Electricians who fit distribution boards for workshops, farms and small sites need to move a three-phase load with neutral by hand between the mains and a second supply, usually a generator. The product is a four-pole manual transfer switch for a DIN rail, with three held handle positions: up for supply I, level for off, down for supply II.

The supplies must never be joined, even if a contact has welded. The neutral closes no later than the phases and opens no earlier. Each pole shows whether its contacts are really shut, whatever the handle says, and takes a changeable label. Both supplies enter from below and the load leaves above. A fuse or breaker upstream clears faults. One person must be able to take the dead switch off its rail with one screwdriver.

The maker moulds plastics and stamps metal for modular switchgear. Its moulds for parts over 60 mm long have no side slides. Assembly is by hand, with no adjustment of single units.

| Target | Value |
|---|---|
| Volume | 50,000 a year |
| Width | 144 mm at most (eight modules) |
| Height | 95 mm at most |
| Depth, back of housing to handle tip | 85 mm at most |
| Mass | 900 g at most |
| Rail | 35 mm top hat, 7.5 mm deep and 1 mm thick, IEC 60715 |
| Board cover | 46 mm high window, 44 mm in front of the rail |
| Rating | 400 V, 50 Hz, 100 A, AC-22A to IEC 60947-3; 1.5 kA for 1 s |
| Open gap when off | 5 mm or more in each pole |
| Heat at 100 A | 20 W at most |
| Hand force | 90 N at most; 150 N against the end stops does no harm |
| Terminals | 35 mm² flexible cable (9.2 mm across) down to 1.5 mm comb pins; 3.5 N·m |
| Touch protection | IP20, cables fitted |

---

**What the brief really loads**

Three cases size the switch. Carrying 100 A sets the copper and the contact force. Changing over by hand sets the springs and cams, with 90 N to spend. A push of 150 N at the grip's tip, 16.9 mm from its axis, puts 2.5 N·m on the end stops. The welded contact is a separate case: the mechanism itself must then refuse the other supply.

**Two paths in 36 mm**

Eight modules over four poles leave 36 mm a pole. I make four equal poles at a pitch of 35.6 mm, so one set of tools serves all, and put the paths of supplies I and II side by side, 17.8 mm each.

Setting the two paths one above the other would halve the width. But each contact chamber is 38.6 mm tall over its arc plates, and the terminals take 30 mm more: 107 mm against a limit of 95.

A single bridge thrown between rear and front contacts would interlock by itself. It needs a second gap (3.3 mm), tips (2), conductor (3) and contact spring (6.9) in the depth. That turns 74 mm into 89, against 85.

**Breaking twice for half the stroke**

A single break needs at least 5 mm of travel and a flexible lead for 100 A. A bridge that breaks at both ends needs no lead, and 3.3 mm of travel gives 6.6 mm of gap. The slider adds 1.2 mm of overtravel for contact force, wear and play, so its stroke is 4.5 mm.

The neutral's fixed tips are 1.5 mm tall, the others 1 mm. It therefore makes 0.5 mm sooner and breaks 0.5 mm later, and its gap is 2 × 2.8 = 5.6 mm.

The contact spring has a rate of 10.5 N/mm (Gd⁴/8D³n) and is compressed 2.4 mm. That is 25 N, or 12.6 N a tip, and about 11 N once play is taken up. The tips are silver-nickel.

Two steel plates stand in each gap, between the conductor and the open bridge. The bridge's horns lead the arc into them.

**How much copper**

Conductors of 3 × 10 mm carry 3.3 A/mm², and the bridge's 9.6 mm waist 3.5. The copper of one path loses only about 0.6 W at 100 A (0.057 mΩ × 100²), so contacts and clamps make most of the heat. Doubling the section would save 0.3 W a pole and add about 205 g to a 750 g switch, past the 900 g limit.

**A cam that runs ahead of the hand**

A plain eccentric would open the contacts as slowly as the hand moves. A stored-energy toggle would make and break fast, but needs a large spring with latches, and room for them. I take a middle way: two steel cams in each handle drum, one the reverse of the other, each with a closed track for a slider's roller.

The track is steep over the first 15.5 degrees, where only the return spring loads it in the phases. It flattens to a dead centre at 29.5 degrees, where the contact spring loads it. The handle stops at 32.

Each cam has 19 degrees of lost motion in the drum. On the way back the contacts stay shut until the handle is 29.5 − 19 = 10.5 degrees from off. Then the springs throw the cam across its lost motion, and each phase's bridge jumps about 1.1 mm open at each end, the neutral's about 0.6, whatever the hand does.

While one cam works, the other idles in the round part of its track, so the handle must cross off before the second supply can make. Because the track also pulls, a welded bridge holds its cam, and the cam blocks the handle. The same slider keeps that pole's flag red.

A sprung acetal detent sits in a notch of the handle's lug at off. I set its force a little above the closing force, so that a push strong enough to leave off carries the contacts home.

**Keeping four poles in step**

Cross-shaped couplers join the hubs, but their 0.06 mm of side clearance at 2.5 mm radius is about 1.4 degrees at each hub. Over three couplers that would swallow the neutral's lead, worth about 2.3 degrees of cam. A 2.5 mm square brass rod through all four grips, 11.3 mm from the axis, takes out the play.

**Housing split through the terminals**

The large moulds have no slides, yet every pole needs screw holes in front and cable mouths at its ends. I split each pole into a middle frame and two shells, with the seams through the middle of those holes. All three are polycarbonate V0, pulled along the width with 0.6 degrees of draft.

The frame's 1.8 mm partition parts the two supplies. Spigots round the rivets and laps over the terminals lengthen the surface paths through the seams. Separate caps cover the front without a seam. The lower one carries a clear, hinged label cover.

**Terminals and rail**

A folded steel cage rises on an M6 screw and presses the cable against the copper. It opens to 9.4 mm and closes to 1 mm, so it takes the cable and the comb pin. At 3.5 N·m the screw pushes with about 2.9 kN (T/0.2d). A shutter travels with the cage and closes the mouth behind it, so a cable can't slip in there and stay loose.

A fixed claw hooks over the rail's upper lip, and four sprung latches catch the lower one. One screwdriver can't hold four latches, so each parks when it is pulled 3.8 mm and swung aside.

**Making it at 50,000 a year**

Mouldings, stamped copper, cams and plates, headed screws and coiled springs all suit this volume. Cams are case-hardened. Copper is silver-plated after its tips are welded on. The handle, couplers and shutters are glass-filled PA6, the sliders glass-filled PBT, the flag and label cover polycarbonate, and the detent and latch acetal. Coiled spring pins for the axles and rollers are bought: they give in their holes and spare the plastic.

**Assembly**

Terminals and sliders are built first. The middle frame is then loaded in plain view: arc plates, detent, flag, terminals, and sliders held open by a rib. The handle goes over the cams and the axle is pressed in. Caps and latch follow, then the shells as lids and the label cover. Four poles are stacked with couplers and closed by six brass rivets, whose hollow ends are rolled over. The tie rod goes in last and its ends are staked.

**Check against the brief**

- Volume: the processes suit 50,000 a year; not costed.
- Width: met, 142.4 mm of 144.
- Height: met, 84 mm of 95, and 87.8 with a latch pulled.
- Depth: met, 74 mm of 85 with the handle near level, its deepest position.
- Mass: met, 750 g of 900.
- Rail: met, recess 35.4 mm for 35 and slot 1.2 mm for 1; the housing reaches 4.8 mm into the rail's 7.5.
- Board cover: met, nose 45 mm high in a 46 mm window, with its shoulder 44 mm in front of the rail.
- Rating and 1.5 kA: to be tested. The waist then carries 52 A/mm² for one second.
- Open gap: met, 5.6 mm on the neutral and 6.6 on the phases, against 5.
- Heat: to be tested; I estimate 16 W.
- Hand force: to be tested. I estimate 78 N to leave off and up to 76 N to close. The change to the neutral's cams raises both, and has 12 N to spend (90 − 78).
- 150 N on the stops: to be tested. The tie rod spreads the 2.5 N·m over four frames, but it can bend where its holes widen, so a push on one grip loads that pole's stop most. The stop's flank is only 1.8 mm thick. Alone, it would take about 450 N (2.5 N·m over 5.6 mm) on some 3 mm², or 150 MPa, far past polycarbonate's yield of about 60, so it must be made thicker and longer.
- Terminals: met for size, 9.4 mm for the 9.2 mm cable down to 1 mm for the 1.5 mm pin; the torque is to be tested.
- IP20: to be tested with the finger. Screw heads lie 4.5 mm deep behind 6.8 mm holes.
- Contact flag: missed as drawn. The flag is red all over and fills its window open or shut, so the lower part of its face must be printed in another colour.
- Label: met, 32 × 11 mm of room behind the hinged cover.
- Handle and cables: met, the detent holds up, level and down; both supplies enter below and the load leaves above.
- Removal with one screwdriver: to be tested, as each latch parks behind a lip of only 0.24 mm, which must also strip from a mould without slides.
- Supplies never joined: missed for a welded contact, as twist between the poles may let the other supply's neutral make.
- Neutral opens no earlier than the phases: missed, as each pole's cam trips by itself.
- Neutral closes no later than the phases: to be tested, as a push on a distant grip may twist the poles by more than its lead of 2.3 degrees.

The weak spots are my own trades. Closing speed still depends on the hand. The margin between leaving off and closing is only a few newtons, and it shifts with friction, so the grease matters. As no unit is adjusted, the spread in springs and friction has to be worked out, and the detent's force raised if 2 N (78 − 76) doesn't cover it. Each pole's cam also trips by itself, so the neutral may break first. Then 230 V loads can get up to 400 V, so before release the neutral's cams must be changed to trip after the phases', which costs a second cam tool and some closing force. The detent's force must rise with it, or a push that leaves off may no longer carry the contacts home. How many degrees later the neutral must trip has to be worked out from the twist between the poles and the spread in friction, and then tested. With all play taken up, a welded bridge may let the handle go 8 to 10 degrees past off before it blocks; this needs a test with a bridge fixed shut. The other supply's neutral makes at about 13 degrees (15.5 − 2.3), so before release the tie rod and its fit in the grips must be made stiff enough to keep the twist between the poles, from a push on a distant grip, well inside the 3 degrees left, and in closing inside the neutral's lead of 2.3. The rod's section, metal and fit have to be worked out for 150 N on a distant grip, which loads the rod with up to about 220 N (2.5 N·m over 11.3 mm). None of these changes is in the model yet: it still has the same cams in all four poles, and the detent and tie rod as described above. The switch is riveted for life and has no padlock eye.

design.py (build123d, millimetres) builds the pieces and their assembly, and ends with product, the parts list, where each made piece names the folder of its shop programs. Its other words: bodies: what moves as one, the first standing still; joins: how the copies of a body hold; joints: a tree, each at 0 in the pose drawn; stops: copies that meet at the end of a range; couples: gears, screws, belts and cables; followers: pushed along until they touch; springs: their two ends; order: each copy with the way it comes from, and how far; show: about six seconds of the product at work; stands: false if it is held, hung or bolted down; mounted: what a wall, door or bench holds; set: formed after fitting; yearly: how many are made in a year; spec: the ratings, loads, sizes and flows of such a product; tools: tool points with their payload. Part 1 of 2:

FILE: design.py
"""Four-pole manual transfer switch I-O-II for a DIN rail: 400 V, 100 A, drawn with supply I closed.

A pole has x across it, y = 0 on the rail's face and z = 0 on the rail's centre line.
Each handle turns two greased steel cams. A cam idles over one half of the throw; over the other it pushes a roller slider
and its double-break bridge shut, and passes dead centre. It has lost motion in the drum: tipped back over dead centre,
it runs ahead of the hand, and the springs throw the bridge open. Leaving the detent at O takes more force than closing or
opening does, so the hand carries the contacts home, and stops at O. A welded bridge keeps its flag red and bars the other supply.
"""
from math import asin, cos, degrees, radians, sin, tan
from build123d import *

# Housing
POLES, MODULE = 4, 17.8
PITCH, SEAM = 2 * MODULE, MODULE / 2
WALL, RIB, PARTITION, DRAFT = 1.5, 1.2, 1.8, 0.6
FIT, PLAY, SLACK = 0.12, 0.2, 0.3  # clearances of pieces that are laid in, of pieces that move, and across the bends of a stamping
SLOPE = tan(radians(DRAFT))
HALF_H, BAND_H, BAND_FRONT, BAND_REAR = 41, 42, -33.5, -2.7
SHOULDER, NOSE_FRONT, NOSE_SAG, NOSE_H = -44, -57, 1, 22.5  # DIN 43880 nose, 45 high
RAIL_H, RAIL_SLOT, CLAW_REACH, BACK = 17.7, 1.2, 2.5, 4.8  # IEC 60715 rail TH35, recess 35.4
FOOT_NOTCH, FOOT_LIP, FOOT_SLOT, BEVEL_Z = -20.2, -18.2, 1.6, -38.7
SCREW_Z, ACCESS_D = 33, 6.8
SIDE_HOLES, SIDE_HOLE_D, SIDE_HOLE_DEPTH = [(-0.3, 33.5), (-51.8, -13.2)], 3.8, 3.3
SEAT, RIB_TOP = 5.15, 3.5  # slot floors and low ribs, from the seam
VENT_W, PROP_ZS, LAP, FUNNEL = 1.4, (7.2, 10.2, 16.2), 3, 1

# Rivets
BODY_RIVETS = [(y, z) for y in (-34.5, -3.6) for z in (25, -25)]
NOSE_RIVETS = [(-50.6, z) for z in (18.7, -18.7)]
RIVET_D, RIVET_HOLE, RIVET_HEAD, RIVET_HEAD_H = 2, 2.4, 3.8, 0.7
RIVET_BORE, RIVET_BORE_L, RIVET_RIM, RIVET_RIM_H = 1.4, 2, 3.2, 0.3  # the hollow end, rolled over
SINK_D, NOSE_SINK_D, SINK = 5, 4.3, 1
BOSS_R, NOSE_BOSS_R, SPIGOT_R, SPIGOT_L = 3.4, 2.35, 2.25, 4  # spigots lengthen the creepage to the rivets
RIVET_GRIP = POLES * PITCH - 2 * SINK

# Handle
AXIS_Y, THROW = -52.3, 32
DRUM_R, DRUM_X, HUB_R, HUB_X, BORE_R = 7, 13.1, 3.9, 16.9, 4
GRIP_TIP, GRIP_HEEL, GRIP_T = 16.9, 13.4, 4.9
ROD, ROD_AT, ROD_MOUTH, ROD_FLARE, ROD_STAKE, CRUSH = 2.5, 11.3, 2.9, 3.6, 1.2, 0.12
ROD_L = POLES * PITCH - 2 * FIT
CROSS, CROSS_T, CROSS_DEPTH = 5.2, 1.4, 4.9
DRUM_CORE_D, DRUM_CORE_AT = 1.5, 5.1

# Cam and roller. A cam's angles count from O
GAP, LEAD = 3.3, 0.5  # each break, and by how much the neutral makes first and breaks last
WIPE = 1 + PLAY  # the overtravel, and the play that the springs take up in hub, cam eye and roller
STROKE = GAP + WIPE
CAM_R, CAM_T, CAM_RIM, SHANK_W, ROLLER_D, EYE_D = 15, 2, 2.2, 6.2, 5.1, 2.2
PIN_D, PIN_FREE_D, PIN_WALL, PIN_L, AXLE_L = 2, 2.1, 0.25, 8, 24  # ISO 8751 coiled pins, which give in their holes and spare the plastic
TOUCH, DEAD_CENTRE, SHUT, LOST, CREST = 15.5, 29.5, 33, 19, 0.07
IDLE = LOST - THROW  # while the other supply is on
FORK = LOST / 2 - degrees(asin((SHANK_W / 2 + PLAY) / DRUM_R) - asin(SHANK_W / 2 / DRUM_R))
PIN_Y = AXIS_Y + CAM_R + STROKE

# Caps and label cover
CAP_T, SKIRT_T, CAP_R, CAP_EDGE, CAP_TAIL, CAP_RIB_Z = 1.2, 1, 1.5, 6.4, -41.3, 11
WINDOW_X, WINDOW_Z, WINDOW_W, WINDOW_H, WINDOW_BEVEL = -11.2, 14.5, 3.8, 2.2, 0.5
PIVOT_Y, PIVOT_Z, PIVOT_D, PIVOT_L, EAR_R = -54.5, -20.9, 1.2, 0.6, 1.6
COVER_X, COVER_T, COVER_TOP, COVER_FRONT, COVER_SLIT, COVER_SWING = 17.5, 1.2, -9, -59, 1.8, 90
KNUCKLE_X = COVER_X - COVER_T + 0.1  # spreads each ear by 0.1, so that it presses on the nub's flanks
GROOVE_W, GROOVE_DEPTH, NUB_H = 1.1, 0.3, 0.15  # a nub on each knuckle clicks into its ear's grooves, and holds the cover shut or open

# Current path
COPPER_T, COPPER_W, COPPER_R = 3, 10, 3
CONTACT_Y, TONGUE_Y = -10, -22
CONTACT_END, JUMPER_END, STEP_Z, TONGUE_END = 6.4, 17.8, 22.4, 37.2
TIP_D, TIP_T, TIP_Z = 5, 1, 9.2
BRIDGE_L, BRIDGE_W, HORN_Z, HORN_W, WAIST, WAIST_R = 29.2, 11, 7, 4, 0.7, 2
BRIDGE_Y = CONTACT_Y - 2 * TIP_T
PLATE_T, PLATE_SLOT, PLATE_Z, PLATE_END, PLATE_PITCH = 1, 0.97, 13, 19.3, 2.1
PLATE_YS = [CONTACT_Y - 1.7 - PLATE_PITCH * k for k in range(2)]  # both stand between the conductor and the open bridge
SCREEN_Y = TONGUE_Y - SLACK - RIB  # front of the wall between the arcs and the handle

# Terminals for 35 mm2 cable (IEC 60947-1: flexible, to 9.2 across) or a comb busbar
CAGE_W, CAGE_L, CAGE_T, CAGE_R, CAGE_GAP, FLAP_GAP = 14.4, 8.8, 2, 1.6, 1, 0.05
OPENING, SHUTTER_T, SHUTTER_TAIL, NOTCH_W, NOTCH_DEPTH = 9.4, 0.9, 5.9, 2.4, 1.6
CAGE_NUT = 2 * CAGE_T + FLAP_GAP
CAGE_BACK = TONGUE_Y + COPPER_T + OPENING + CAGE_T
CAGE_H = CAGE_T + OPENING + COPPER_T + CAGE_GAP + CAGE_NUT
POCKET_IN, POCKET_OUT = SCREW_Z - CAGE_L / 2 - PLAY, SCREW_Z + CAGE_L / 2 + SHUTTER_T + PLAY
SCREW_D, SCREW_PITCH, SCREW_L, HEAD_D, HEAD_H = 6, 1, 14.5, 8.6, 3
KEY, KEY_DEPTH = 4, 2.4
HEAD_Y = TONGUE_Y - SCREW_L - HEAD_H

# Slider, interlock and springs
SLIDER_T, FINGER_Y, SLIDER_FRONT, SLIDER_REAR, LEDGE_T, KEY_L, SPARE = 8.4, -31, -23.4, -2, 1.4, 2.4, 0.5
SLIDER_IN, SLIDER_OUT = PARTITION / 2 + PLAY - SEAM, SEAM - WALL - PLAY
BUFFER_Y = SLIDER_FRONT - STROKE - PLAY - RIB  # front of the rib that holds a slider until the handle is in
CONTACT_SPRING = {"wire": 0.8, "outer": 5.6, "active_coils": 3.5, "free_length": 9.3}
RETURN_SPRING = {"wire": 0.6, "outer": 6, "active_coils": 8, "free_length": 19.8}
DETENT_SPRING = {"wire": 0.5, "outer": 3.6, "active_coils": 12, "free_length": 17.5}
FLAG_SPRING = {"wire": 0.25, "outer": 3, "active_coils": 10, "free_length": 12}
LATCH_SPRING = {"wire": 0.4, "outer": 3, "active_coils": 13, "free_length": 14.6}
CONTACT_SEAT, RETURN_SEAT = SLIDER_FRONT + WALL, BRIDGE_Y + WIPE + LEDGE_T
CONTACT_L, RETURN_L, LATCH_SPRING_L = BRIDGE_Y - COPPER_T - CONTACT_SEAT, -WALL - RETURN_SEAT, 12

# Detent: the handle's lug has a notch at O, and falls away toward I and II
LUG_W, LUG_T, LUG_R, LUG_HORN = 13.6, 3.2, 9.7, 6.5
LUG_NOTCH, LUG_FALL, LUG_CREST, LUG_LAND = 1, 1.5, 8.5, 13
DETENT_R, DETENT_NOSE, DETENT_SEAT, DETENT_L, DETENT_W, DETENT_H, DETENT_SLOT = 0.8, 2.2, 3.4, 9, 4.2, 7.9, 6.2
DETENT_Y = AXIS_Y + LUG_R - LUG_FALL + FIT
DETENT_SPRING_L = BUFFER_Y - DETENT_Y - DETENT_SEAT

# Flag: a rocker whose feeler is pushed back by either slider
FEELER_D, FEELER_X, FEELER_Z, FLAG_X, FLAG_T, FLAG_Z, FLAG_R, STUD_D = 2.4, 6.5, -7.4, -2.4, 1.8, 17, 24.8, 2.9
FLAG_Y, FEELER_ARM, FLAG_DROOP = FINGER_Y + FEELER_D / 2, FLAG_Z - FEELER_Z, 17
FLAG_SWING = degrees(asin(STROKE / FEELER_ARM))
FLAG_SEAT = SCREEN_Y - FIT
FLAG_SPRING_L = FLAG_SEAT - FINGER_Y - FEELER_D

# Rail latch
LATCH_REACH, LATCH_TRAVEL, LATCH_X, LATCH_TOP, LATCH_END = 1.8, 3.8, 8.7, -19.5, -42
WING_X, WING_T, WING_TOP, WING_END, EYE_X, EYE_TOP = 12, 2, -22, -35.7, 5.4, -37.2
LATCH_Y, LATCH_SEAT, LATCH_SPRING_Y = RAIL_SLOT + 0.1, -21.5, 1.8
POST_TOP, POST_L, POST_X = LATCH_SEAT - LATCH_SPRING_L, 2, 1.5
PARK_Z, PARK_SWING, TOOTH_Z, PARK_LIP = -15, 4, -32.7, 0.24

ADD, CUT = Mode.ADD, Mode.SUBTRACT


def area(u0, u1, v0, v1, mode=ADD):
    """A rectangle between its limits, in the open sketch."""
    with Locations(((u0 + u1) / 2, (v0 + v1) / 2)):
        Rectangle(abs(u1 - u0), abs(v1 - v0), mode=mode)


def discs(centres, radius, mode=ADD):
    with Locations(*centres):
        Circle(radius, mode=mode)


def polar(radius, angle):
    return radius * cos(radians(angle)), radius * sin(radians(angle))


def tapered(sketch, plane, depth, mode=ADD):
    """Extrudes a sketch from a plane into the open part, narrowing by the mould's draft."""
    way, solids = plane.z_dir * depth, []
    for face in sketch.sketch_local.faces():
        prism = Solid.extrude(plane * face, way)
        sides = [f for f in prism.faces() if abs(f.normal_at().dot(plane.z_dir)) < 0.5]
        solids.append(prism.draft(sides, Plane(plane.origin, z_dir=way), DRAFT))
    add(solids, mode=mode)


def nose(front=0, top=0):
    """The bowed side view of the nose, set in from its front and its top."""
    edge = NOSE_FRONT + NOSE_SAG + front
    z0, z1 = (NOSE_H - top + (y - SHOULDER) * SLOPE for y in (edge, CAP_TAIL))
    with BuildSketch() as view:
        with BuildLine():
            ThreePointArc((edge, z0), (NOSE_FRONT + front, 0), (edge, -z0))
            Polyline((edge, -z0), (CAP_TAIL, -z1), (CAP_TAIL, z1), (edge, z0))
        make_face()
    return view.sketch


def ear_room():
    with BuildSketch() as room:
        area(COVER_FRONT, PIVOT_Y + EAR_R + 0.3, -NOSE_H - 1, PIVOT_Z + EAR_R + 0.3)
        fillet(room.vertices().sort_by(Axis((0, 0, 0), (1, 1, 0)))[-1], EAR_R)
    return room.sketch


def outline(shell):
    """Side view of a shell, or of the middle frame, whose lower foot gives way to the latch."""
    band = [(SHOULDER, HALF_H), (BAND_FRONT, HALF_H), (BAND_FRONT + 2.4, BAND_H), (BAND_REAR - 1.6, BAND_H), (BAND_REAR, HALF_H)]
    under = [(y, -z) for y, z in reversed(band)]
    claw = [(3, HALF_H), (BACK, 21.5), (BACK, 18), (2.7, RAIL_H - CLAW_REACH), (RAIL_SLOT + 0.2, RAIL_H - CLAW_REACH),
            (RAIL_SLOT, RAIL_H), (0, RAIL_H)]
    if shell:
        foot = [(0, FOOT_NOTCH), (FOOT_SLOT, FOOT_NOTCH), (FOOT_SLOT, FOOT_LIP), (FOOT_SLOT + RIB, FOOT_LIP), (BACK, FOOT_NOTCH),
                (BACK, -HALF_H), *under]
    else:  # a ledge under the rail, and a bevel that lets a screwdriver reach the latch
        foot = [(0, -RAIL_H), (LATCH_Y - PLAY, -RAIL_H), (LATCH_Y - PLAY, -RAIL_H - WALL), (0, -RAIL_H - WALL), (0, BEVEL_Z), *under[1:]]
    with BuildSketch() as view:
        Polygon(*reversed(band + claw + foot), align=None)
        fillet(view.vertices().group_by(Axis.X)[0], 1.2)
    return view


def nose_core(shell):
    """What lies under the caps."""
    with BuildSketch() as view:
        add(nose(CAP_T + FIT, SKIRT_T + FIT))
        add(ear_room(), mode=CUT)
        if shell:
            discs([(AXIS_Y, 0)], DRUM_R)
    return view


def chamber(seam, depth, shell):
    """Hollows half the chamber of one current path, from a seam down to its floor"""
    side, guide, inner = 1 if depth > 0 else -1, SLIDER_T / 2 + PLAY, POCKET_IN - WALL
    boss_y, boss_z = BODY_RIVETS[2]
    with BuildSketch() as rooms:
        if shell:  # arc gas passes the plates and the conductor's edges, rounds the rear boss, and leaves at the top or bottom
            discs([(boss_y, boss_z)], BOSS_R + VENT_W)
            area(CONTACT_Y, BACK, boss_z, BAND_H, CUT)
            area(0, VENT_W, -WING_TOP, BAND_H)
        area(SHOULDER + WALL, -WALL, 0, inner)
        area(AXIS_Y - DRUM_R - 1, CAP_TAIL, 0, NOSE_H + 2 * FIT)
        area(SHOULDER + WALL, -WALL, POCKET_IN, POCKET_OUT)
        area(CAGE_BACK + FIT, CAGE_BACK + FIT + WALL, POCKET_IN, TONGUE_END, CUT)  # behind the cage
        for y0, y1 in ((BUFFER_Y + WALL, BRIDGE_Y - COPPER_T - GAP - 1), (CONTACT_Y + SPARE, 0)):  # slider guides
            area(y0, y1, guide, guide + RIB, CUT)
        area(SCREEN_Y, SCREEN_Y + RIB, guide, inner, CUT)
        area(CONTACT_Y - 6, CONTACT_Y - 6 + RIB, STEP_Z + COPPER_T + PLAY, inner, CUT)  # over the conductor's step
        for z in PROP_ZS:  # behind the conductor
            area(CONTACT_Y + 1, 0, z, z + RIB, CUT)
        mirror(about=Plane.XZ)
        Polygon((0, RAIL_H + WALL), (BACK - WALL, RAIL_H + WALL), (VENT_W, HALF_H - WALL), (0, HALF_H - WALL), align=None)
        if shell:
            area(LATCH_Y - PLAY / 2, LATCH_Y + WING_T + PLAY, WING_END - LATCH_TRAVEL, WING_TOP)  # latch guide
        else:
            discs(NOSE_RIVETS, NOSE_BOSS_R, CUT)
        discs(BODY_RIVETS, BOSS_R - 0.05, CUT)
    tapered(rooms, seam, depth, CUT)
    with BuildSketch() as seats:
        area(CONTACT_Y, CONTACT_Y + COPPER_T + SEAT * SLOPE, CONTACT_END, STEP_Z - COPPER_R)
        mirror(about=Plane.XZ)
    tapered(seats, seam, side * SEAT, CUT)
    with BuildSketch() as ribs:
        area(SHOULDER + 1, HEAD_Y - 2 * FIT, SCREW_Z - 1, SCREW_Z + 1)  # keeps the screw in
        with Locations((CONTACT_Y - COPPER_R, STEP_Z - COPPER_R)):  # in the conductor's bend, and keeps it on its props
            discs([polar(COPPER_R - PLAY - 1, 45)], 1)
        mirror(about=Plane.XZ)
    tapered(ribs, seam.offset(depth), side * RIB_TOP - depth)
    with BuildSketch() as laps:  # lengthen the creepage from the terminals through the seam
        area(SHOULDER + WALL + FIT * (not shell), TONGUE_Y + 1 + FIT * shell, POCKET_OUT - shell, POCKET_OUT + 1.1 + FIT * shell)
        mirror(about=Plane.XZ)
    tapered(laps, seam, LAP + PLAY * shell, CUT if shell else ADD)
    with BuildSketch(Plane.XZ.offset(-SHOULDER)) as access:
        discs([(seam.origin.X, z) for z in (SCREW_Z, -SCREW_Z)], ACCESS_D / 2)
    extrude(access.sketch, WALL + 0.5, both=True, mode=CUT)


def terminal(x, side, end):
    """Opens half a pocket to its tongue and, by a funnel, to its cable. The unnumbered upper pocket stays shut and empty"""
    front, rear = TONGUE_Y + COPPER_T, CAGE_BACK - CAGE_T
    with BuildSketch() as ways:
        area(TONGUE_Y - SLACK, front + 2 * SLACK, end * STEP_Z, end * SCREW_Z)
        area(front, rear, end * (SCREW_Z + 1), end * BAND_H)
        with Locations(((front + rear) / 2, end * BAND_H)):
            Trapezoid(OPENING + 4 * FUNNEL, 2 * FUNNEL, 45, rotation=90 + 90 * end)
    tapered(ways, Plane.YZ.offset(x), side * SEAT, CUT)


def bores(centres, diameter, x0, x1, mode=CUT):
    """Round holes, or studs, along x."""
    with BuildSketch(Plane.YZ.offset(x0)) as circles:
        discs(centres, diameter / 2)
    extrude(circles.sketch, x1 - x0, mode=mode)


def cored(centres, diameter, x0, x1, mode=CUT):
    """Deep holes, or bosses, along x, with draft."""
    with BuildSketch() as circles:
        discs(centres, diameter / 2)
    tapered(circles, Plane.YZ.offset(x0), x1 - x0, mode)


def make_right_shell():
    floor = Plane.YZ.offset(MODULE - WALL)
    cheek_h = MODULE - WALL - DRUM_X - PLAY
    with BuildPart() as shell:
        tapered(outline(True), Plane.YZ.offset(SEAM), SEAM)
        chamfer(shell.faces().sort_by(Axis.X)[-1].edges(), 0.3)
        tapered(nose_core(True), Plane.YZ.offset(SEAM), SEAM)
        chamber(Plane.YZ.offset(SEAM), SEAM - WALL, True)
        terminal(SEAM, 1, -1)
        with BuildSketch() as cheek:
            discs([(AXIS_Y, 0)], DRUM_R - (SEAM - WALL) * SLOPE)
            discs([(AXIS_Y, 0)], DRUM_R - WALL, CUT)
            area(AXIS_Y - 2.6, SHOULDER, -DRUM_R, DRUM_R, CUT)
            discs(SIDE_HOLES, SIDE_HOLE_D / 2 + WALL)
        tapered(cheek, floor, -cheek_h)
        with BuildSketch() as pads:  # hub bearing, and the floors of the rivet sinks
            discs([(AXIS_Y, 0)], DRUM_R - 1)
            discs(NOSE_RIVETS, NOSE_SINK_D / 2 + 0.85)
            area(AXIS_Y - DRUM_R, SHOULDER, -21, 21, Mode.INTERSECT)
            area(NOSE_FRONT, PIVOT_Y + EAR_R + 0.5, -NOSE_H, PIVOT_Z + EAR_R + 0.5, CUT)
        tapered(pads, floor, -1.6)
        cored(NOSE_RIVETS, 2 * NOSE_BOSS_R, MODULE - WALL, SEAM, ADD)
        cored(BODY_RIVETS + NOSE_RIVETS, RIVET_HOLE, SEAM, MODULE)
        cored(BODY_RIVETS, 2 * (SPIGOT_R + FIT), SEAM, SEAM + SPIGOT_L + PLAY)
        bores(BODY_RIVETS, SINK_D, MODULE - SINK, MODULE)
        bores(NOSE_RIVETS, NOSE_SINK_D, MODULE - SINK, MODULE)
        bores([(AXIS_Y, 0)], 2 * BORE_R, SEAM, MODULE)
        cored(SIDE_HOLES, SIDE_HOLE_D, MODULE, MODULE - SIDE_HOLE_DEPTH)
        with BuildSketch(Plane.YZ.offset(MODULE)) as half_ring:
            discs([(AXIS_Y, 0)], DRUM_R - 0.2)
            discs([(AXIS_Y, 0)], BORE_R + 1.2, CUT)
            area(AXIS_Y - DRUM_R, AXIS_Y + 0.4, -DRUM_R, DRUM_R, CUT)
        extrude(half_ring.sketch, -0.2, mode=CUT)
    return shell.part


def make_left_shell():
    with BuildPart() as shell:
        add(make_right_shell().mirror(Plane.YZ))
        terminal(-SEAM, -1, 1)
    return shell.part


def make_middle_frame():
    floor = PARTITION / 2
    with BuildPart() as frame:
        tapered(outline(False), Plane.YZ, SEAM)
        tapered(nose_core(False), Plane.YZ, SEAM)
        chamber(Plane.YZ.offset(SEAM), floor - SEAM, False)
        cored(BODY_RIVETS, 2 * SPIGOT_R, SEAM, SEAM + SPIGOT_L, ADD)
        chamfer(frame.edges().group_by(Axis.X)[-1], 0.4)
        cored(BODY_RIVETS, RIVET_HOLE, SEAM + SPIGOT_L, 0)
        cored(NOSE_RIVETS, RIVET_HOLE, SEAM, 0)
        with BuildSketch() as combs:  # the arc plates are pressed in by one edge
            area(PLATE_YS[-1] - PLATE_T / 2 - RIB, CONTACT_Y - PLAY, PLATE_Z - 1.1, PLATE_END + 1.1)
            mirror(about=Plane.XZ)
        tapered(combs, Plane.YZ.offset(floor), SEAM - SEAT - PLAY - floor)
        with BuildSketch() as slots:
            for y in PLATE_YS:
                area(y - PLATE_SLOT / 2, y + PLATE_SLOT / 2, PLATE_Z, PLATE_END)
            mirror(about=Plane.XZ)
        tapered(slots, Plane.YZ.offset(SEAM - SEAT), floor + SEAT - SEAM, CUT)
        with BuildSketch() as passage:  # for the load conductor's jumper and its second tip
            area(CONTACT_Y - PLAY, CONTACT_Y + COPPER_T + SLACK, CONTACT_END - SLACK, JUMPER_END + SLACK)
            area(CONTACT_Y - TIP_T - LEAD - PLAY, CONTACT_Y, CONTACT_END - SLACK, TIP_Z + TIP_D / 2 + PLAY)
        tapered(passage, Plane.YZ.offset(SEAM - SEAT), SEAT - SEAM, CUT)
        with BuildSketch() as buffer:
            area(BUFFER_Y, BUFFER_Y + 2 * RIB, -SLIDER_T / 2 - RIB - FIT, SLIDER_T / 2 + RIB + FIT)
            area(BUFFER_Y + RIB, 0, -SLIDER_T / 2 - SLACK, SLIDER_T / 2 + SLACK, CUT)
        tapered(buffer, Plane.YZ.offset(floor), SEAM - PIN_L / 2 - SPARE - floor)
        with BuildSketch() as openings:  # for the drum and the caps' ribs and flanges
            area(NOSE_FRONT, AXIS_Y - 0.8, CAP_RIB_Z - 0.5 - PLAY, CAP_RIB_Z + 0.5 + PLAY)
            area(SHOULDER - 1, CAP_TAIL + PLAY, NOSE_H - SKIRT_T - PLAY, NOSE_H + PLAY)
            area(SHOULDER + WALL - FIT, CAP_TAIL + PLAY, NOSE_H, NOSE_H + WALL + PLAY)
            mirror(about=Plane.XZ)
            area(NOSE_FRONT, AXIS_Y + 1, -DRUM_R - 1.3, DRUM_R + 1.3)
        tapered(openings, Plane.YZ.offset(SEAM), -SEAM, CUT)
        with BuildSketch(Plane.YZ) as windows:  # the flanks of the notch stop the handle's lug
            with Locations((AXIS_Y, 0)):
                for angle in (THROW, -THROW):
                    Rectangle(2 * LUG_R, LUG_W, rotation=angle, align=(Align.MIN, Align.CENTER))
                Circle(LUG_R + SPARE, mode=Mode.INTERSECT)
            for y0, y1, z, height in ((AXIS_Y, BUFFER_Y, 0, DETENT_SLOT), (FINGER_Y - STROKE - SLACK, FLAG_SEAT, FEELER_Z, FEELER_D + WALL)):
                area(y0, y1, z - height / 2, z + height / 2)  # for the detent and the flag's feeler, each with a tongue in its spring
                area(y1 - WALL, y1, z - RIB / 2, z + RIB / 2, CUT)
        extrude(windows.sketch, floor, mode=CUT)
        with BuildSketch(Plane.XZ.offset(1)) as post:  # seat of the latch spring, with a lip for the parked latch
            under = POST_TOP - POST_L
            Polygon((0, POST_TOP), (0, under + PARK_LIP), (POST_X - 0.6, under + PARK_LIP), (POST_X - 0.3, under), (POST_X, under),
                    (POST_X, POST_TOP), align=None)
        extrude(post.sketch, -LATCH_SPRING_Y - 2.4)
        mirror(about=Plane.YZ)
        for side, end in ((1, -1), (-1, -1), (-1, 1)):
            terminal(side * SEAM, -side, end)
        cored([(FLAG_Y, FLAG_Z)], STUD_D, -floor, -SEAM, ADD)
    return frame.part


def cap():
    """Front plate and skirt. A flange hooks behind the shoulder, and a rib enters the frame."""
    with BuildPart() as body:
        with BuildSketch(Plane.YZ) as section:
            add(nose())
            fillet(section.vertices().group_by(Axis.X)[0], CAP_R)
            add(nose(CAP_T, SKIRT_T), mode=CUT)
            Polygon((NOSE_FRONT - 1, 10), (NOSE_FRONT + 0.8, CAP_EDGE), (0, CAP_EDGE), (0, HALF_H), (NOSE_FRONT - 1, HALF_H),
                    align=None, mode=Mode.INTERSECT)
            area(SHOULDER + WALL + 0.1, CAP_TAIL, NOSE_H - 0.5, NOSE_H + WALL)
        extrude(amount=MODULE, both=True)
        with BuildSketch() as plan:
            edge = MODULE - FIT
            Polygon((0, NOSE_FRONT), (edge - (SHOULDER - NOSE_FRONT) * SLOPE, NOSE_FRONT), (edge, SHOULDER - FIT),
                    (edge - WALL, SHOULDER - FIT), (edge - WALL, 0), (0, 0), align=None)
            mirror(about=Plane.YZ)
        extrude(amount=HALF_H, mode=Mode.INTERSECT)
        with BuildSketch(Plane.YZ):
            area(NOSE_FRONT + 1, AXIS_Y - 1, CAP_RIB_Z - 0.5, CAP_RIB_Z + 0.5)
        extrude(amount=PARTITION, both=True)
    return body.part


def make_upper_cap():
    with BuildPart() as upper:
        add(cap())
        with Locations((WINDOW_X, NOSE_FRONT, WINDOW_Z)):
            Box(WINDOW_W, 4 * CAP_T, WINDOW_H, mode=CUT)
        chamfer(upper.edges(Select.NEW).sort_by(Axis.Y)[:4], WINDOW_BEVEL)
    return upper.part


def make_lower_cap():
    with BuildPart() as lower:
        add(cap().mirror(Plane.XY))
        with BuildSketch(Plane.YZ.offset(KNUCKLE_X), Plane.YZ.offset(-KNUCKLE_X - 2)):
            add(ear_room())
        extrude(amount=2, mode=CUT)
        with BuildSketch(Plane.YZ.offset(KNUCKLE_X - WALL), Plane.YZ.offset(-KNUCKLE_X)):
            area(PIVOT_Y - 1, PIVOT_Y + EAR_R, PIVOT_Z - 1, PIVOT_Z + 1)
        extrude(amount=WALL)
        for side in (1, -1):
            bores([(PIVOT_Y, PIVOT_Z)], PIVOT_D - PLAY, side * KNUCKLE_X, side * (KNUCKLE_X + PIVOT_L), ADD)
        pivots = lower.edges().filter_by(GeomType.CIRCLE).filter_by(lambda e: e.radius < 1).sort_by(Axis.X)
        chamfer([pivots[0], pivots[-1]], 0.2)
        with BuildSketch(Plane.XZ.offset(-PIVOT_Y)):  # nubs
            with Locations((KNUCKLE_X + NUB_H / 2, PIVOT_Z)):
                Trapezoid(GROOVE_W, NUB_H, 35, rotation=-90)
            mirror(about=Plane.YZ)
        extrude(amount=EAR_R, dir=(0, 1, 0))
    return lower.part


def cover_section(inset):
    with BuildSketch() as section:
        Polygon((COVER_FRONT + 1.5 + inset, PIVOT_Z - EAR_R), (PIVOT_Y, PIVOT_Z - EAR_R), (PIVOT_Y, COVER_TOP - inset),
                (COVER_FRONT - 0.2 + inset, COVER_TOP - inset), align=None)
        fillet(section.vertices().sort_by(Axis.X)[0], 1.9 - inset)
    return section.sketch


def make_label_cover():
    with BuildPart() as cover:
        with BuildSketch(Plane.YZ):
            add(cover_section(0))
            add(nose(top=-0.5), mode=CUT)
        extrude(amount=COVER_X, both=True)
        with BuildSketch(Plane.YZ):  # room for the label
            add(cover_section(COVER_T))
        extrude(amount=COVER_X - COVER_T, both=True, mode=CUT)
        with BuildSketch(Plane.YZ):  # the ledge on which it stands
            add(cover_section(0))
            area(COVER_FRONT, PIVOT_Y, -NOSE_H, COVER_T - NOSE_H, Mode.INTERSECT)
            add(nose(top=-0.5), mode=CUT)
        extrude(amount=COVER_X - COVER_T - RIB, both=True)
        with BuildSketch(Plane.XZ):  # slits let the ears spread
            area(COVER_X - COVER_T - RIB, COVER_X - COVER_T, -NOSE_H, COVER_SLIT - NOSE_H)
            mirror(about=Plane.YZ)
        extrude(amount=-COVER_FRONT, mode=CUT)
        with BuildSketch(Plane.YZ.offset(COVER_X - COVER_T), Plane.YZ.offset(-COVER_X)):
            area(NOSE_FRONT, PIVOT_Y, PIVOT_Z - EAR_R, PIVOT_Z + EAR_R)
            discs([(PIVOT_Y, PIVOT_Z)], EAR_R)
            discs([(PIVOT_Y, PIVOT_Z)], PIVOT_D / 2, CUT)
        extrude(amount=COVER_T)
        floor = COVER_X - COVER_T + GROOVE_DEPTH
        with BuildSketch(Plane.XY.offset(PIVOT_Z)):  # ramped grooves lead the pivots in, and take the nubs when it is shut
            Polygon((0, PIVOT_Y), (floor, PIVOT_Y), (floor, PIVOT_Y + 1), (floor + PLAY, PIVOT_Y + EAR_R),
                    (0, PIVOT_Y + EAR_R), align=None)
            mirror(about=Plane.YZ)
        extrude(amount=GROOVE_W / 2, both=True, mode=CUT)
        with Locations((0, PIVOT_Y, PIVOT_Z - EAR_R)):  # these take them when it is open
            Box(2 * floor, GROOVE_W, 2 * EAR_R, mode=CUT)
    return cover.part


def cross(span, thickness):
    with BuildSketch() as arms:
        Rectangle(span, thickness)
        Rectangle(thickness, span)
    return arms


def lug():
    """Side view of the handle's stop, whose edge is the detent's track"""
    ramp = [polar(LUG_R - LUG_FALL * (angle - LUG_LAND) / (THROW - LUG_LAND), angle) for angle in (LUG_LAND, THROW, THROW + 6)]
    with BuildSketch() as view:
        with BuildLine():
            ThreePointArc(*ramp)
            Polyline(ramp[-1], (LUG_HORN, LUG_W / 2), (0, LUG_W / 2 + LUG_HORN * SLOPE), (0, 0), (LUG_R - LUG_NOTCH, 0),
                     polar(LUG_R, LUG_CREST), ramp[0])
        make_face()
        fillet(view.vertices().sort_by(Axis.X)[-2:], 1)
        mirror(about=Plane.XZ)
    return view.sketch


def flares(end):
    """The staked ends of the tie rod, or their seats."""
    with BuildPart() as pair:
        with BuildSketch():
            Polygon((end - ROD_STAKE, ROD / 2), (end - ROD_STAKE, -ROD / 2), (end, -ROD_FLARE / 2), (end, ROD_FLARE / 2), align=None)
            mirror(about=Plane.YZ)
        extrude(amount=ROD / 2, both=True)
    return pair.part


DRUM_CORES = [polar(DRUM_CORE_AT, angle) for angle in range(90, 271, 60)]


def make_handle():
    """Drawn at O, about its own axis."""
    with BuildPart() as handle:
        with BuildSketch(Plane.YZ) as grip:
            Polygon((-DRUM_R + 1, GRIP_T / 2), (-GRIP_TIP - 0.4, GRIP_T / 2 - 0.25), (-GRIP_HEEL, 0.15 - GRIP_T / 2),
                    (-DRUM_R + 1, -GRIP_T / 2), align=None)
            fillet(grip.vertices().sort_by(Axis.X)[:2], 0.3)
        extrude(amount=MODULE - FIT, both=True)
        with BuildSketch():  # room for the cheeks
            Polygon((DRUM_X, 0), (MODULE, 0), (MODULE, DRUM_R + 0.3), (DRUM_X, DRUM_R + PLAY), align=None)
            mirror(about=Plane.YZ)
        revolve(axis=Axis.X, mode=CUT)
        with BuildSketch():  # drum and hubs
            end = [(HUB_X, 0), (HUB_X, HUB_R - (HUB_X - DRUM_X) * SLOPE), (DRUM_X, HUB_R), (DRUM_X, DRUM_R)]
            Polygon(*end, *[(-x, r) for x, r in reversed(end)], align=None)
        revolve(axis=Axis.X)
        extrude(Plane.YZ * lug(), LUG_T, both=True)
        for half_height, depth in ((DRUM_R + 1, -2), (4.6, 3), (1, 8.4)):  # cored from behind
            with BuildSketch(mode=Mode.PRIVATE) as core:
                area(LUG_T / 2, SEAM - CAM_T - WALL, -half_height, half_height)
                mirror(about=Plane.YZ)
            tapered(core, Plane.XZ.offset(-LUG_R), LUG_R + depth, CUT)
        with BuildSketch(mode=Mode.PRIVATE) as fork:  # its flanks drive a cam
            Circle(SHANK_W / 2 + PLAY)
            for angle in (FORK, -FORK):
                Rectangle(DRUM_R + 1, SHANK_W + 2 * PLAY, rotation=angle, align=(Align.MIN, Align.CENTER))
        with BuildPart(mode=CUT):
            with BuildSketch(mode=Mode.PRIVATE) as slots:
                area(SEAM - CAM_T / 2 - SLACK, SEAM + CAM_T / 2 + SLACK, -DRUM_R, DRUM_R)
                mirror(about=Plane.YZ)
            tapered(slots, Plane.XZ.offset(-LUG_R), LUG_R + SHANK_W)
            extrude(Plane.YZ * fork.sketch, DRUM_X, both=True, mode=Mode.INTERSECT)
        with BuildSketch(mode=Mode.PRIVATE) as rod_hole:  # two ribs crush on the rod in the middle of the grip
            with Locations((-ROD_AT, 0)):
                Rectangle(ROD_MOUTH, ROD_MOUTH)
                discs([(0, side * (ROD_MOUTH / 2 + 0.4 - CRUSH)) for side in (1, -1)], 0.4, CUT)
        for side in (1, -1):
            tapered(cross(CROSS, CROSS_T), Plane.YZ.offset(side * HUB_X), -side * CROSS_DEPTH, CUT)
            tapered(rod_hole, Plane.YZ.offset(side * MODULE), -side * MODULE, CUT)
            cored([(0, 0)], PIN_D + SLACK, side * HUB_X, 0)  # grips the axle's middle
            cored(DRUM_CORES, DRUM_CORE_D, side * DRUM_X, side * (SEAM - CAM_T / 2))
        add(Pos(Y=-ROD_AT) * flares(MODULE - FIT), mode=CUT)
    return handle.part


def make_coupler():
    """Keys two hubs together"""
    with BuildPart() as coupler:
        tapered(cross(CROSS - PLAY, CROSS_T - FIT), Plane.YZ, MODULE - HUB_X + CROSS_DEPTH - PLAY)
        mirror(about=Plane.YZ)
    return coupler.part


def make_tie_rod():
    """Pressed in plain; then both ends are staked out into the seats of the outer grips"""
    with BuildPart() as rod:
        Box(ROD_L, ROD, ROD)
        add(flares(ROD_L / 2))
    return rod.part


def cam_band(half_width):
    """The room to each side of the roller's track: round the axis, up across the gap, then over dead centre on an eccentric arc."""
    start, halfway, touch, crest, shut = (polar(CAM_R + PLAY / 2 + lift, -angle) for angle, lift in (
        (0, 0), (TOUCH / 2, GAP / 2), (TOUCH, GAP), (DEAD_CENTRE, STROKE + CREST), (SHUT, STROKE)))
    with BuildSketch() as band:
        with BuildLine():
            CenterArc((0, 0), CAM_R + PLAY / 2, 0, 2 - IDLE)
            ThreePointArc(start, halfway, touch)
            ThreePointArc(touch, crest, shut)
            offset(amount=half_width)
        make_face()
    return band.sketch


def make_cam():
    """Drawn at O, for path II"""
    slot = (ROLLER_D + PLAY) / 2
    with BuildPart() as cam:
        with BuildSketch():
            add(cam_band(slot + CAM_RIM))
            Circle(SHANK_W / 2)
            Rectangle(CAM_R, SHANK_W, rotation=-LOST / 2, align=(Align.MIN, Align.CENTER))
            add(cam_band(slot), mode=CUT)
            Circle(EYE_D / 2, mode=CUT)
        extrude(amount=CAM_T)
    return cam.part


def make_roller():
    with BuildPart() as roller:
        Cylinder(ROLLER_D / 2, CAM_T + PLAY)
        Hole(EYE_D / 2)
    return roller.part


def make_drive_pin(length=PIN_L):
    """Drawn at its free size, with its coils as one wall"""
    with BuildPart() as pin:
        add(coil({"outer": PIN_FREE_D, "wire": PIN_WALL}, length))
        chamfer(pin.edges().filter_by(GeomType.CIRCLE).group_by(SortBy.RADIUS)[-1], 0.1)
    return pin.part


def make_axle():
    return make_drive_pin(AXLE_L)


def make_detent():
    """Its nose lies at y = 0, and its two grooves ride on the partition"""
    pocket = DETENT_SPRING["outer"] / 2 + PLAY
    with BuildPart() as detent:
        with BuildSketch(Plane.YZ) as wedge:
            Polygon((-DETENT_R, 0), *[(DETENT_NOSE, side * (DETENT_NOSE + DETENT_R) * tan(radians(30))) for side in (-1, 1)], align=None)
            fillet(wedge.vertices().sort_by(Axis.X)[0], DETENT_R)
        extrude(amount=LUG_T / 2, both=True)
        with BuildSketch() as section:
            area(-DETENT_W / 2, DETENT_W / 2, 0, DETENT_H / 2)
            area(-PARTITION / 2 - FIT, PARTITION / 2 + FIT, (DETENT_SLOT - FIT) / 2, DETENT_H, CUT)
            mirror(about=Plane.XZ)
        tapered(section, Plane.XZ.offset(-DETENT_NOSE), DETENT_NOSE - DETENT_L)
        with BuildSketch() as fork:
            Rectangle(2 * DETENT_W, 2 * pocket)
        tapered(fork, Plane.XZ.offset(-DETENT_L), DETENT_L - DETENT_SEAT, CUT)
        pip(DETENT_SPRING, DETENT_SEAT, WALL)
    return detent.part


def pip(spring, y, length, z=0):
    """Centres a spring that lies along y."""
    with BuildSketch() as circle:
        discs([(0, z)], spring["outer"] / 2 - spring["wire"] - SLACK)
    tapered(circle, Plane.XZ.offset(-y), -length)


def make_flag():
    """Drawn closed, about its pivot."""
    plate = Plane.YZ.offset(FLAG_X)
    top = WINDOW_Z + WINDOW_H / 2 + SPARE - FLAG_Z
    with BuildPart() as flag:
        with BuildSketch() as arms:
            Rectangle(FLAG_R - SPARE, 2.6, rotation=180 + FLAG_DROOP, align=(Align.MIN, Align.CENTER))
            area(-3.6, -FIT, -FEELER_ARM - FEELER_D / 2 - SPARE, 0)
        tapered(arms, plate, -FLAG_T)
        with BuildSketch() as face:
            Circle(FLAG_R)
            Circle(FLAG_R - 1.3, mode=CUT)
            area(-FLAG_R - 1, 0, top, top - WINDOW_H - RIB - FLAG_R * radians(FLAG_SWING), Mode.INTERSECT)
        tapered(face, plate, WINDOW_X - WINDOW_W / 2 - 1.3 - FLAG_X)
        for hub_end, feeler_end in ((WALL + PLAY - MODULE, -FEELER_X), (-PARTITION / 2 - PLAY, FEELER_X)):
            cored([(0, 0)], STUD_D + 2.6, FLAG_X, hub_end, ADD)
            cored([(0, -FEELER_ARM)], FEELER_D + FIT, FLAG_X, feeler_end, ADD)
        cored([(0, 0)], STUD_D + PLAY, -PARTITION / 2, -MODULE)
        pip(FLAG_SPRING, 0, FEELER_D, -FEELER_ARM)
    return flag.part


def make_slider():
    """Drawn closed, with x = 0 on the seam. The bridge enters at the front of the window, and drops between two keys"""
    pocket, window, head = CONTACT_SPRING["outer"] / 2 + PLAY, BRIDGE_W / 2 + PLAY, PIN_L / 2
    key_front = BRIDGE_Y + WIPE - KEY_L
    window_front = key_front - COPPER_T - SPARE
    with BuildPart() as slider:
        with BuildSketch() as ladder:
            area(SLIDER_IN, SLIDER_OUT, SLIDER_FRONT, SLIDER_REAR)
            area(-head, head, PIN_Y - 3, SLIDER_FRONT)
            area(-CAM_T / 2 - SLACK, CAM_T / 2 + SLACK, PIN_Y - 3, SLIDER_FRONT, CUT)
            area(-pocket, pocket, CONTACT_SEAT, BRIDGE_Y, CUT)
            area(-window, window, window_front, BRIDGE_Y + WIPE, CUT)
            area(pocket + 1.4, SLIDER_OUT - 1.4, CONTACT_SEAT, window_front - WALL, CUT)
            area(SLIDER_IN + WALL, -pocket - WALL, RETURN_SEAT + 1, SLIDER_REAR - WALL, CUT)
            area(SLIDER_IN + WALL, -pocket - WALL, CONTACT_SEAT, window_front - WALL, CUT)
        tapered(ladder, Plane.XY, SLIDER_T / 2)
        with BuildSketch() as finger:  # pushes the flag's feeler
            area(-head, 2 - head, FINGER_Y - WALL, FINGER_Y)
        tapered(finger, Plane.XY, WALL - FEELER_Z)
        mirror(about=Plane.XY)
        with BuildSketch(Plane.XZ.offset(-key_front)) as keys:
            discs(WAIST_CENTRES, WAIST_R - FIT)
            Rectangle(2 * window + 1, SLIDER_T, mode=Mode.INTERSECT)
        extrude(keys.sketch, key_front - RETURN_SEAT)
        pip(CONTACT_SPRING, CONTACT_SEAT - PLAY, 1)
        with BuildSketch() as bore:  # shields the return spring from the arcs
            Circle(RETURN_SPRING["outer"] / 2 + PLAY)
        tapered(bore, Plane.XZ.offset(-SLIDER_REAR), SLIDER_REAR - RETURN_SEAT, CUT)
        bores([(PIN_Y, 0)], PIN_D, -head, head)
    return slider.part


# Middle line of a conductor, from its contact to the tongue in the cage
CONDUCTOR_LINE = [(CONTACT_Y + COPPER_T / 2, CONTACT_END), (CONTACT_Y + COPPER_T / 2, STEP_Z + COPPER_T / 2),
                  (TONGUE_Y + COPPER_T / 2, STEP_Z + COPPER_T / 2), (TONGUE_Y + COPPER_T / 2, TONGUE_END)]


def cranked(width):
    with BuildPart() as bar:
        with BuildSketch(Plane.YZ):
            with BuildLine():
                FilletPolyline(*CONDUCTOR_LINE, radius=COPPER_R + COPPER_T / 2)
            trace(line_width=COPPER_T)
        extrude(amount=width / 2, both=True)
    return bar.part


def make_supply_conductor():
    with BuildPart() as conductor:
        add(cranked(COPPER_W))
        fillet(conductor.edges().filter_by(Axis.Y).group_by(Axis.Z)[-1], COPPER_T / 2)
    return conductor.part


def make_load_conductor():
    """One tongue, on the left; its jumper carries the load contacts of both paths."""
    with BuildPart() as conductor:
        add(cranked(MODULE + COPPER_W))
        with BuildSketch(Plane.XZ) as notch:
            area(COPPER_W / 2 - SEAM, PITCH, JUMPER_END, BAND_H)
            fillet(notch.vertices(), COPPER_T / 2)
        extrude(amount=-SHOULDER, mode=CUT)
        fillet(conductor.edges().filter_by(Axis.Y).group_by(Axis.Z)[-1], COPPER_T / 2)
    return conductor.part


# The bridge's ends narrow to horns, which lead the arcs into the plates
BRIDGE_CORNERS = [(side * x, side * y) for side in (1, -1)
                  for x, y in ((HORN_W / 2, -BRIDGE_L / 2), (BRIDGE_W / 2, -HORN_Z), (BRIDGE_W / 2, HORN_Z), (HORN_W / 2, BRIDGE_L / 2))]
WAIST_CENTRES = [(side * (BRIDGE_W / 2 - WAIST + WAIST_R), 0) for side in (1, -1)]


def make_bridge():
    with BuildPart() as bridge:
        with BuildSketch() as blank:
            Polygon(*BRIDGE_CORNERS, align=None)
            fillet(blank.vertices(), COPPER_T / 2)
            discs(WAIST_CENTRES, WAIST_R, CUT)
        extrude(amount=COPPER_T)
    return bridge.part


def make_contact_tip(height=TIP_T):
    with BuildPart() as tip:
        Cylinder(TIP_D / 2, height, align=(Align.CENTER, Align.CENTER, Align.MIN))
        chamfer(tip.edges().sort_by(Axis.Z)[-1], 0.2)
    return tip.part


def make_neutral_tip():
    return make_contact_tip(TIP_T + LEAD)


# A plate spans its chamber. Its legs flank the horn, and draw the arc into the notch
PLATE_IN, PLATE_OUT, PLATE_ROOT = PARTITION / 2 - SEAM, SEAM - WALL - PLAY, BRIDGE_L / 2 + 0.9
PLATE_CORNERS = [(PLATE_IN, PLATE_Z), (-HORN_W + PLAY, PLATE_Z), (-HORN_W / 2 - SPARE, PLATE_ROOT), (HORN_W / 2 + SPARE, PLATE_ROOT),
                 (HORN_W - PLAY, PLATE_Z), (PLATE_OUT, PLATE_Z), (PLATE_OUT, PLATE_END), (PLATE_IN, PLATE_END)]


def make_arc_plate():
    with BuildPart() as plate:
        with BuildSketch() as blank:
            Polygon(*PLATE_CORNERS, align=None)
            fillet(blank.vertices(), PLATE_T / 2)
        extrude(amount=PLATE_T)
    return plate.part


# Middle line of the cage's strip, from the inner flap round the floor to the outer flap
CAGE_X, FLAP_END = (CAGE_W - CAGE_T) / 2, CAGE_W / 2 - CAGE_T - CAGE_R + SLACK
CAGE_LINE = [(FLAP_END, CAGE_H - CAGE_NUT + CAGE_T / 2), (-CAGE_X, CAGE_H - CAGE_NUT + CAGE_T / 2), (-CAGE_X, CAGE_T / 2),
             (CAGE_X, CAGE_T / 2), (CAGE_X, CAGE_H - CAGE_T / 2), (-CAGE_X, CAGE_H - CAGE_T / 2)]


def make_cage():
    """Folded from strip, and tapped through both flaps. Two notches carry the shutter along"""
    with BuildPart() as cage:
        with BuildSketch(Plane.XZ):
            with BuildLine():
                FilletPolyline(*CAGE_LINE, radius=CAGE_R + CAGE_T / 2)
            trace(line_width=CAGE_T)
        extrude(amount=CAGE_L / 2, both=True)
        ends = [cage.faces().sort_by_distance((x, 0, z))[0] for x, z in (CAGE_LINE[0], CAGE_LINE[-1])]
        fillet([edge for end in ends for edge in end.edges().filter_by(Axis.Z)], CAGE_T / 2)
        with BuildSketch(Plane.YZ):
            with Locations((CAGE_L / 2, CAGE_H / 2)):
                RectangleRounded(2 * NOTCH_DEPTH, NOTCH_W, CAGE_T / 2)
        extrude(amount=CAGE_W, both=True, mode=CUT)
        with Locations((0, 0, CAGE_H)):
            Hole(SCREW_D / 2, CAGE_NUT)
    return cage.part


def make_shutter():
    """Covers the cage's face, and shuts the mouth behind its floor as it rises"""
    face = Plane.XZ.offset(-CAGE_L / 2)
    with BuildPart() as shutter:
        with BuildSketch(face) as plate:
            area(-CAGE_W / 2, CAGE_W / 2, -SHUTTER_TAIL, CAGE_H)
            area(-SEAT, SEAT, CAGE_T, CAGE_T + OPENING, CUT)
            fillet(plate.vertices(), 0.5)
        extrude(amount=-SHUTTER_T)
        with BuildSketch(face):
            with Locations((CAGE_X, CAGE_H / 2), (-CAGE_X, CAGE_H / 2)):
                Rectangle(CAGE_T, NOTCH_W - FIT)
        extrude(amount=SHUTTER_T)
    return shutter.part


def make_terminal_screw():
    with BuildPart() as screw:
        with BuildSketch(Plane.XZ) as half:
            area(0, SCREW_D / 2, 0, SCREW_L)
            area(0, HEAD_D / 2, SCREW_L, SCREW_L + HEAD_H)
            chamfer(half.vertices().group_by(Axis.X)[-1], 0.3)
        revolve(axis=Axis.Z)
        with BuildSketch(Plane.XY.offset(SCREW_L + HEAD_H)):
            RegularPolygon(KEY / 2, 6, major_radius=False)
        extrude(amount=-KEY_DEPTH, mode=CUT)
    return screw.part


def coil(spring, length):
    with BuildPart() as tube:
        with BuildSketch():
            Circle(spring["outer"] / 2)
            Circle(spring["outer"] / 2 - spring["wire"], mode=CUT)
        extrude(amount=length)
    return tube.part


def make_contact_spring_closed():
    return coil(CONTACT_SPRING, CONTACT_L)


def make_contact_spring_neutral():
    return coil(CONTACT_SPRING, CONTACT_L - LEAD)


def make_contact_spring_open():
    return coil(CONTACT_SPRING, CONTACT_L + WIPE)


def make_return_spring_closed():
    return coil(RETURN_SPRING, RETURN_L)


def make_return_spring_open():
    return coil(RETURN_SPRING, RETURN_L + STROKE)


def make_detent_spring():
    return coil(DETENT_SPRING, DETENT_SPRING_L)


def make_flag_spring():
    return coil(FLAG_SPRING, FLAG_SPRING_L)


def make_latch_spring():
    return coil(LATCH_SPRING, LATCH_SPRING_L)

def make_rail_latch():
    """Catches behind the lower lip of the TH35 rail; its wings run in the shells.

    Pulled down and swung to the right, it parks on the frame's post, so that one screwdriver frees all four
    """
    parting, tip = Plane.XZ.offset(-LATCH_Y), LATCH_REACH - RAIL_H
    channel = LATCH_SPRING["outer"] / 2 + PLAY
    with BuildPart() as latch:
        with BuildSketch() as body:
            area(-LATCH_X, LATCH_X, LATCH_END, tip)
        tapered(body, parting, LATCH_Y - BACK)
        split(bisect_by=Plane((0, LATCH_Y + 0.6, tip), z_dir=(0, *polar(-1, 55))))  # lead-in of 35 degrees
        with BuildSketch(parting) as sole:
            area(-LATCH_X, LATCH_X, LATCH_END, LATCH_TOP)
        extrude(sole.sketch, LATCH_Y - PLAY)
        with BuildSketch(Plane.XZ) as relief:  # room to swing
            Polygon((LATCH_X, PARK_Z), (LATCH_X + PLAY + (LATCH_END - 1 - PARK_Z) * tan(radians(PARK_SWING)), LATCH_END - 1),
                    (WING_X, LATCH_END - 1), (WING_X, PARK_Z), align=None)
        extrude(relief.sketch, -BACK, mode=CUT)
        with BuildSketch(parting) as wings:
            area(-WING_X, WING_X, WING_END, WING_TOP)
        extrude(wings.sketch, -WING_T)
        with BuildSketch() as pockets:
            area(0, channel, POST_TOP - POST_L - SPARE, LATCH_SEAT)
            area(channel + RIB, EYE_X, POST_TOP - POST_L - SPARE, LATCH_SEAT)
            mirror(about=Plane.YZ)
            Polygon((-channel - RIB, TOOTH_Z - PLAY), (-channel, TOOTH_Z + 2 * PLAY), (0, TOOTH_Z + 2 * PLAY), (0, TOOTH_Z + POST_L + 1),
                    (1 - EYE_X, TOOTH_Z + POST_L + 1), (1 - EYE_X, TOOTH_Z - PLAY), align=None)  # its raked tooth hooks behind the post's lip
        tapered(pockets, Plane.XZ, -LATCH_SPRING_Y - channel, CUT)
        with BuildSketch() as eye:
            area(-EYE_X, EYE_X, LATCH_END + 1.7, EYE_TOP)
        tapered(eye, Plane.XZ, -BACK, CUT)
    return latch.part


def make_rivet():
    """Semi-tubular: the flat head lies on the right, and the hollow end is rolled over on the left."""
    seat = RIVET_GRIP / 2
    with BuildPart() as rivet:
        with BuildSketch(Plane.XZ):
            area(0, RIVET_D / 2, -seat, seat)
            area(0, RIVET_HEAD / 2, seat, seat + RIVET_HEAD_H)
            area(0, RIVET_RIM / 2, -seat - RIVET_RIM_H, -seat)
            area(0, RIVET_BORE / 2, -seat - RIVET_RIM_H, RIVET_BORE_L - seat, CUT)
        revolve(axis=Axis.Z)
    return rivet.part


POLE_XS = [(k - (POLES - 1) / 2) * PITCH for k in range(POLES)]
PATHS = [(x + side * SEAM, side < 0) for x in POLE_XS for side in (-1, 1)]  # where, and whether it is closed
TERMINALS = [(x + side * SEAM, end) for x in POLE_XS for side, end in ((-1, -1), (-1, 1), (1, -1))]  # supply I, load, supply II
BRIDGE_LIFTS = [0, GAP] * (POLES - 1) + [LEAD, GAP]  # the last pole is the neutral


def at(x, y=0, z=0):
    return [x, y, BAND_H + z]


def place(x, y=0, z=0, turned=False):
    return Location(at(x, y, z), (0, 180 * turned, 0))


if __name__ == "__main__":
    left_shell, middle_frame, right_shell = make_left_shell(), make_middle_frame(), make_right_shell()
    upper_cap, lower_cap, label_cover, flag = make_upper_cap(), make_lower_cap(), make_label_cover(), make_flag()
    handle, coupler, cam, axle = make_handle(), make_coupler(), make_cam(), make_axle()
    slider, roller, drive_pin, detent, detent_spring = make_slider(), make_roller(), make_drive_pin(), make_detent(), make_detent_spring()
    supply, load, bridge = make_supply_conductor(), make_load_conductor(), make_bridge()
    tip, neutral_tip, arc_plate = make_contact_tip(), make_neutral_tip(), make_arc_plate()
    cage, shutter, screw, rivet = make_cage(), make_shutter(), make_terminal_screw(), make_rivet()
    contact_closed, contact_open = make_contact_spring_closed(), make_contact_spring_open()
    return_closed, return_open = make_return_spring_closed(), make_return_spring_open()
    latch, latch_spring, flag_spring = make_rail_latch(), make_latch_spring(), make_flag_spring()
    forward, rearward, raised = Rot(X=90), Rot(X=-90), Rot(X=-THROW)
    sliders = [place(x, 0 if closed else -STROKE, turned=closed) for x, closed in PATHS]
    bridges = [place(x, BRIDGE_Y - lift) for (x, _), lift in zip(PATHS, BRIDGE_LIFTS)]
    cams = [place(x, AXIS_Y, turned=closed) * Rot(X=SHUT if closed else IDLE) for x, closed in PATHS]
    plates = [place(x, y, turned=closed) * way for x, closed in PATHS for way in (rearward, forward) for y in PLATE_YS]
    assembly = Compound(children=[
        *[place(x) * left_shell for x in POLE_XS],  # Left shell
        *[place(x) * middle_frame for x in POLE_XS],  # Middle frame
        *[place(x) * right_shell for x in POLE_XS],  # Right shell
        *[place(x) * upper_cap for x in POLE_XS],  # Upper cap
        *[place(x) * lower_cap for x in POLE_XS],  # Lower cap
        *[place(x) * label_cover for x in POLE_XS],  # Label cover
        *[place(x, AXIS_Y) * raised * handle for x in POLE_XS],  # Handle
        *[place(x + MODULE, AXIS_Y) * raised * coupler for x in POLE_XS[:-1]],  # Coupler
        place(0, AXIS_Y) * raised * Pos(Y=-ROD_AT) * make_tie_rod(),  # Tie rod-1
        *[place(x - AXLE_L / 2, AXIS_Y) * Rot(Y=90) * axle for x in POLE_XS],  # Axle
        *[p * Plane.YZ.offset(-CAM_T / 2).location * cam for p in cams],  # Cam
        *[place(x, DETENT_Y) * detent for x in POLE_XS],  # Detent
        *[place(x, BUFFER_Y) * forward * detent_spring for x in POLE_XS],  # Detent spring
        *[place(x, FLAG_Y, FLAG_Z) * flag for x in POLE_XS],  # Flag
        *[place(x, FLAG_SEAT, FEELER_Z) * forward * flag_spring for x in POLE_XS],  # Flag spring
        *[p * slider for p in sliders],  # Slider
        *[p * Pos(Y=PIN_Y) * Rot(Y=90) * roller for p in sliders],  # Roller
        *[p * Pos(-PIN_L / 2, PIN_Y) * Rot(Y=90) * drive_pin for p in sliders],  # Drive pin
        *[p * forward * bridge for p in bridges],  # Bridge
        *[p * Pos(Z=z) * rearward * tip for p in bridges for z in (-TIP_Z, TIP_Z)],  # Moving tip
        *[place(x, CONTACT_Y, z) * forward * tip for x, _ in PATHS[:-2] for z in (-TIP_Z, TIP_Z)],  # Fixed tip
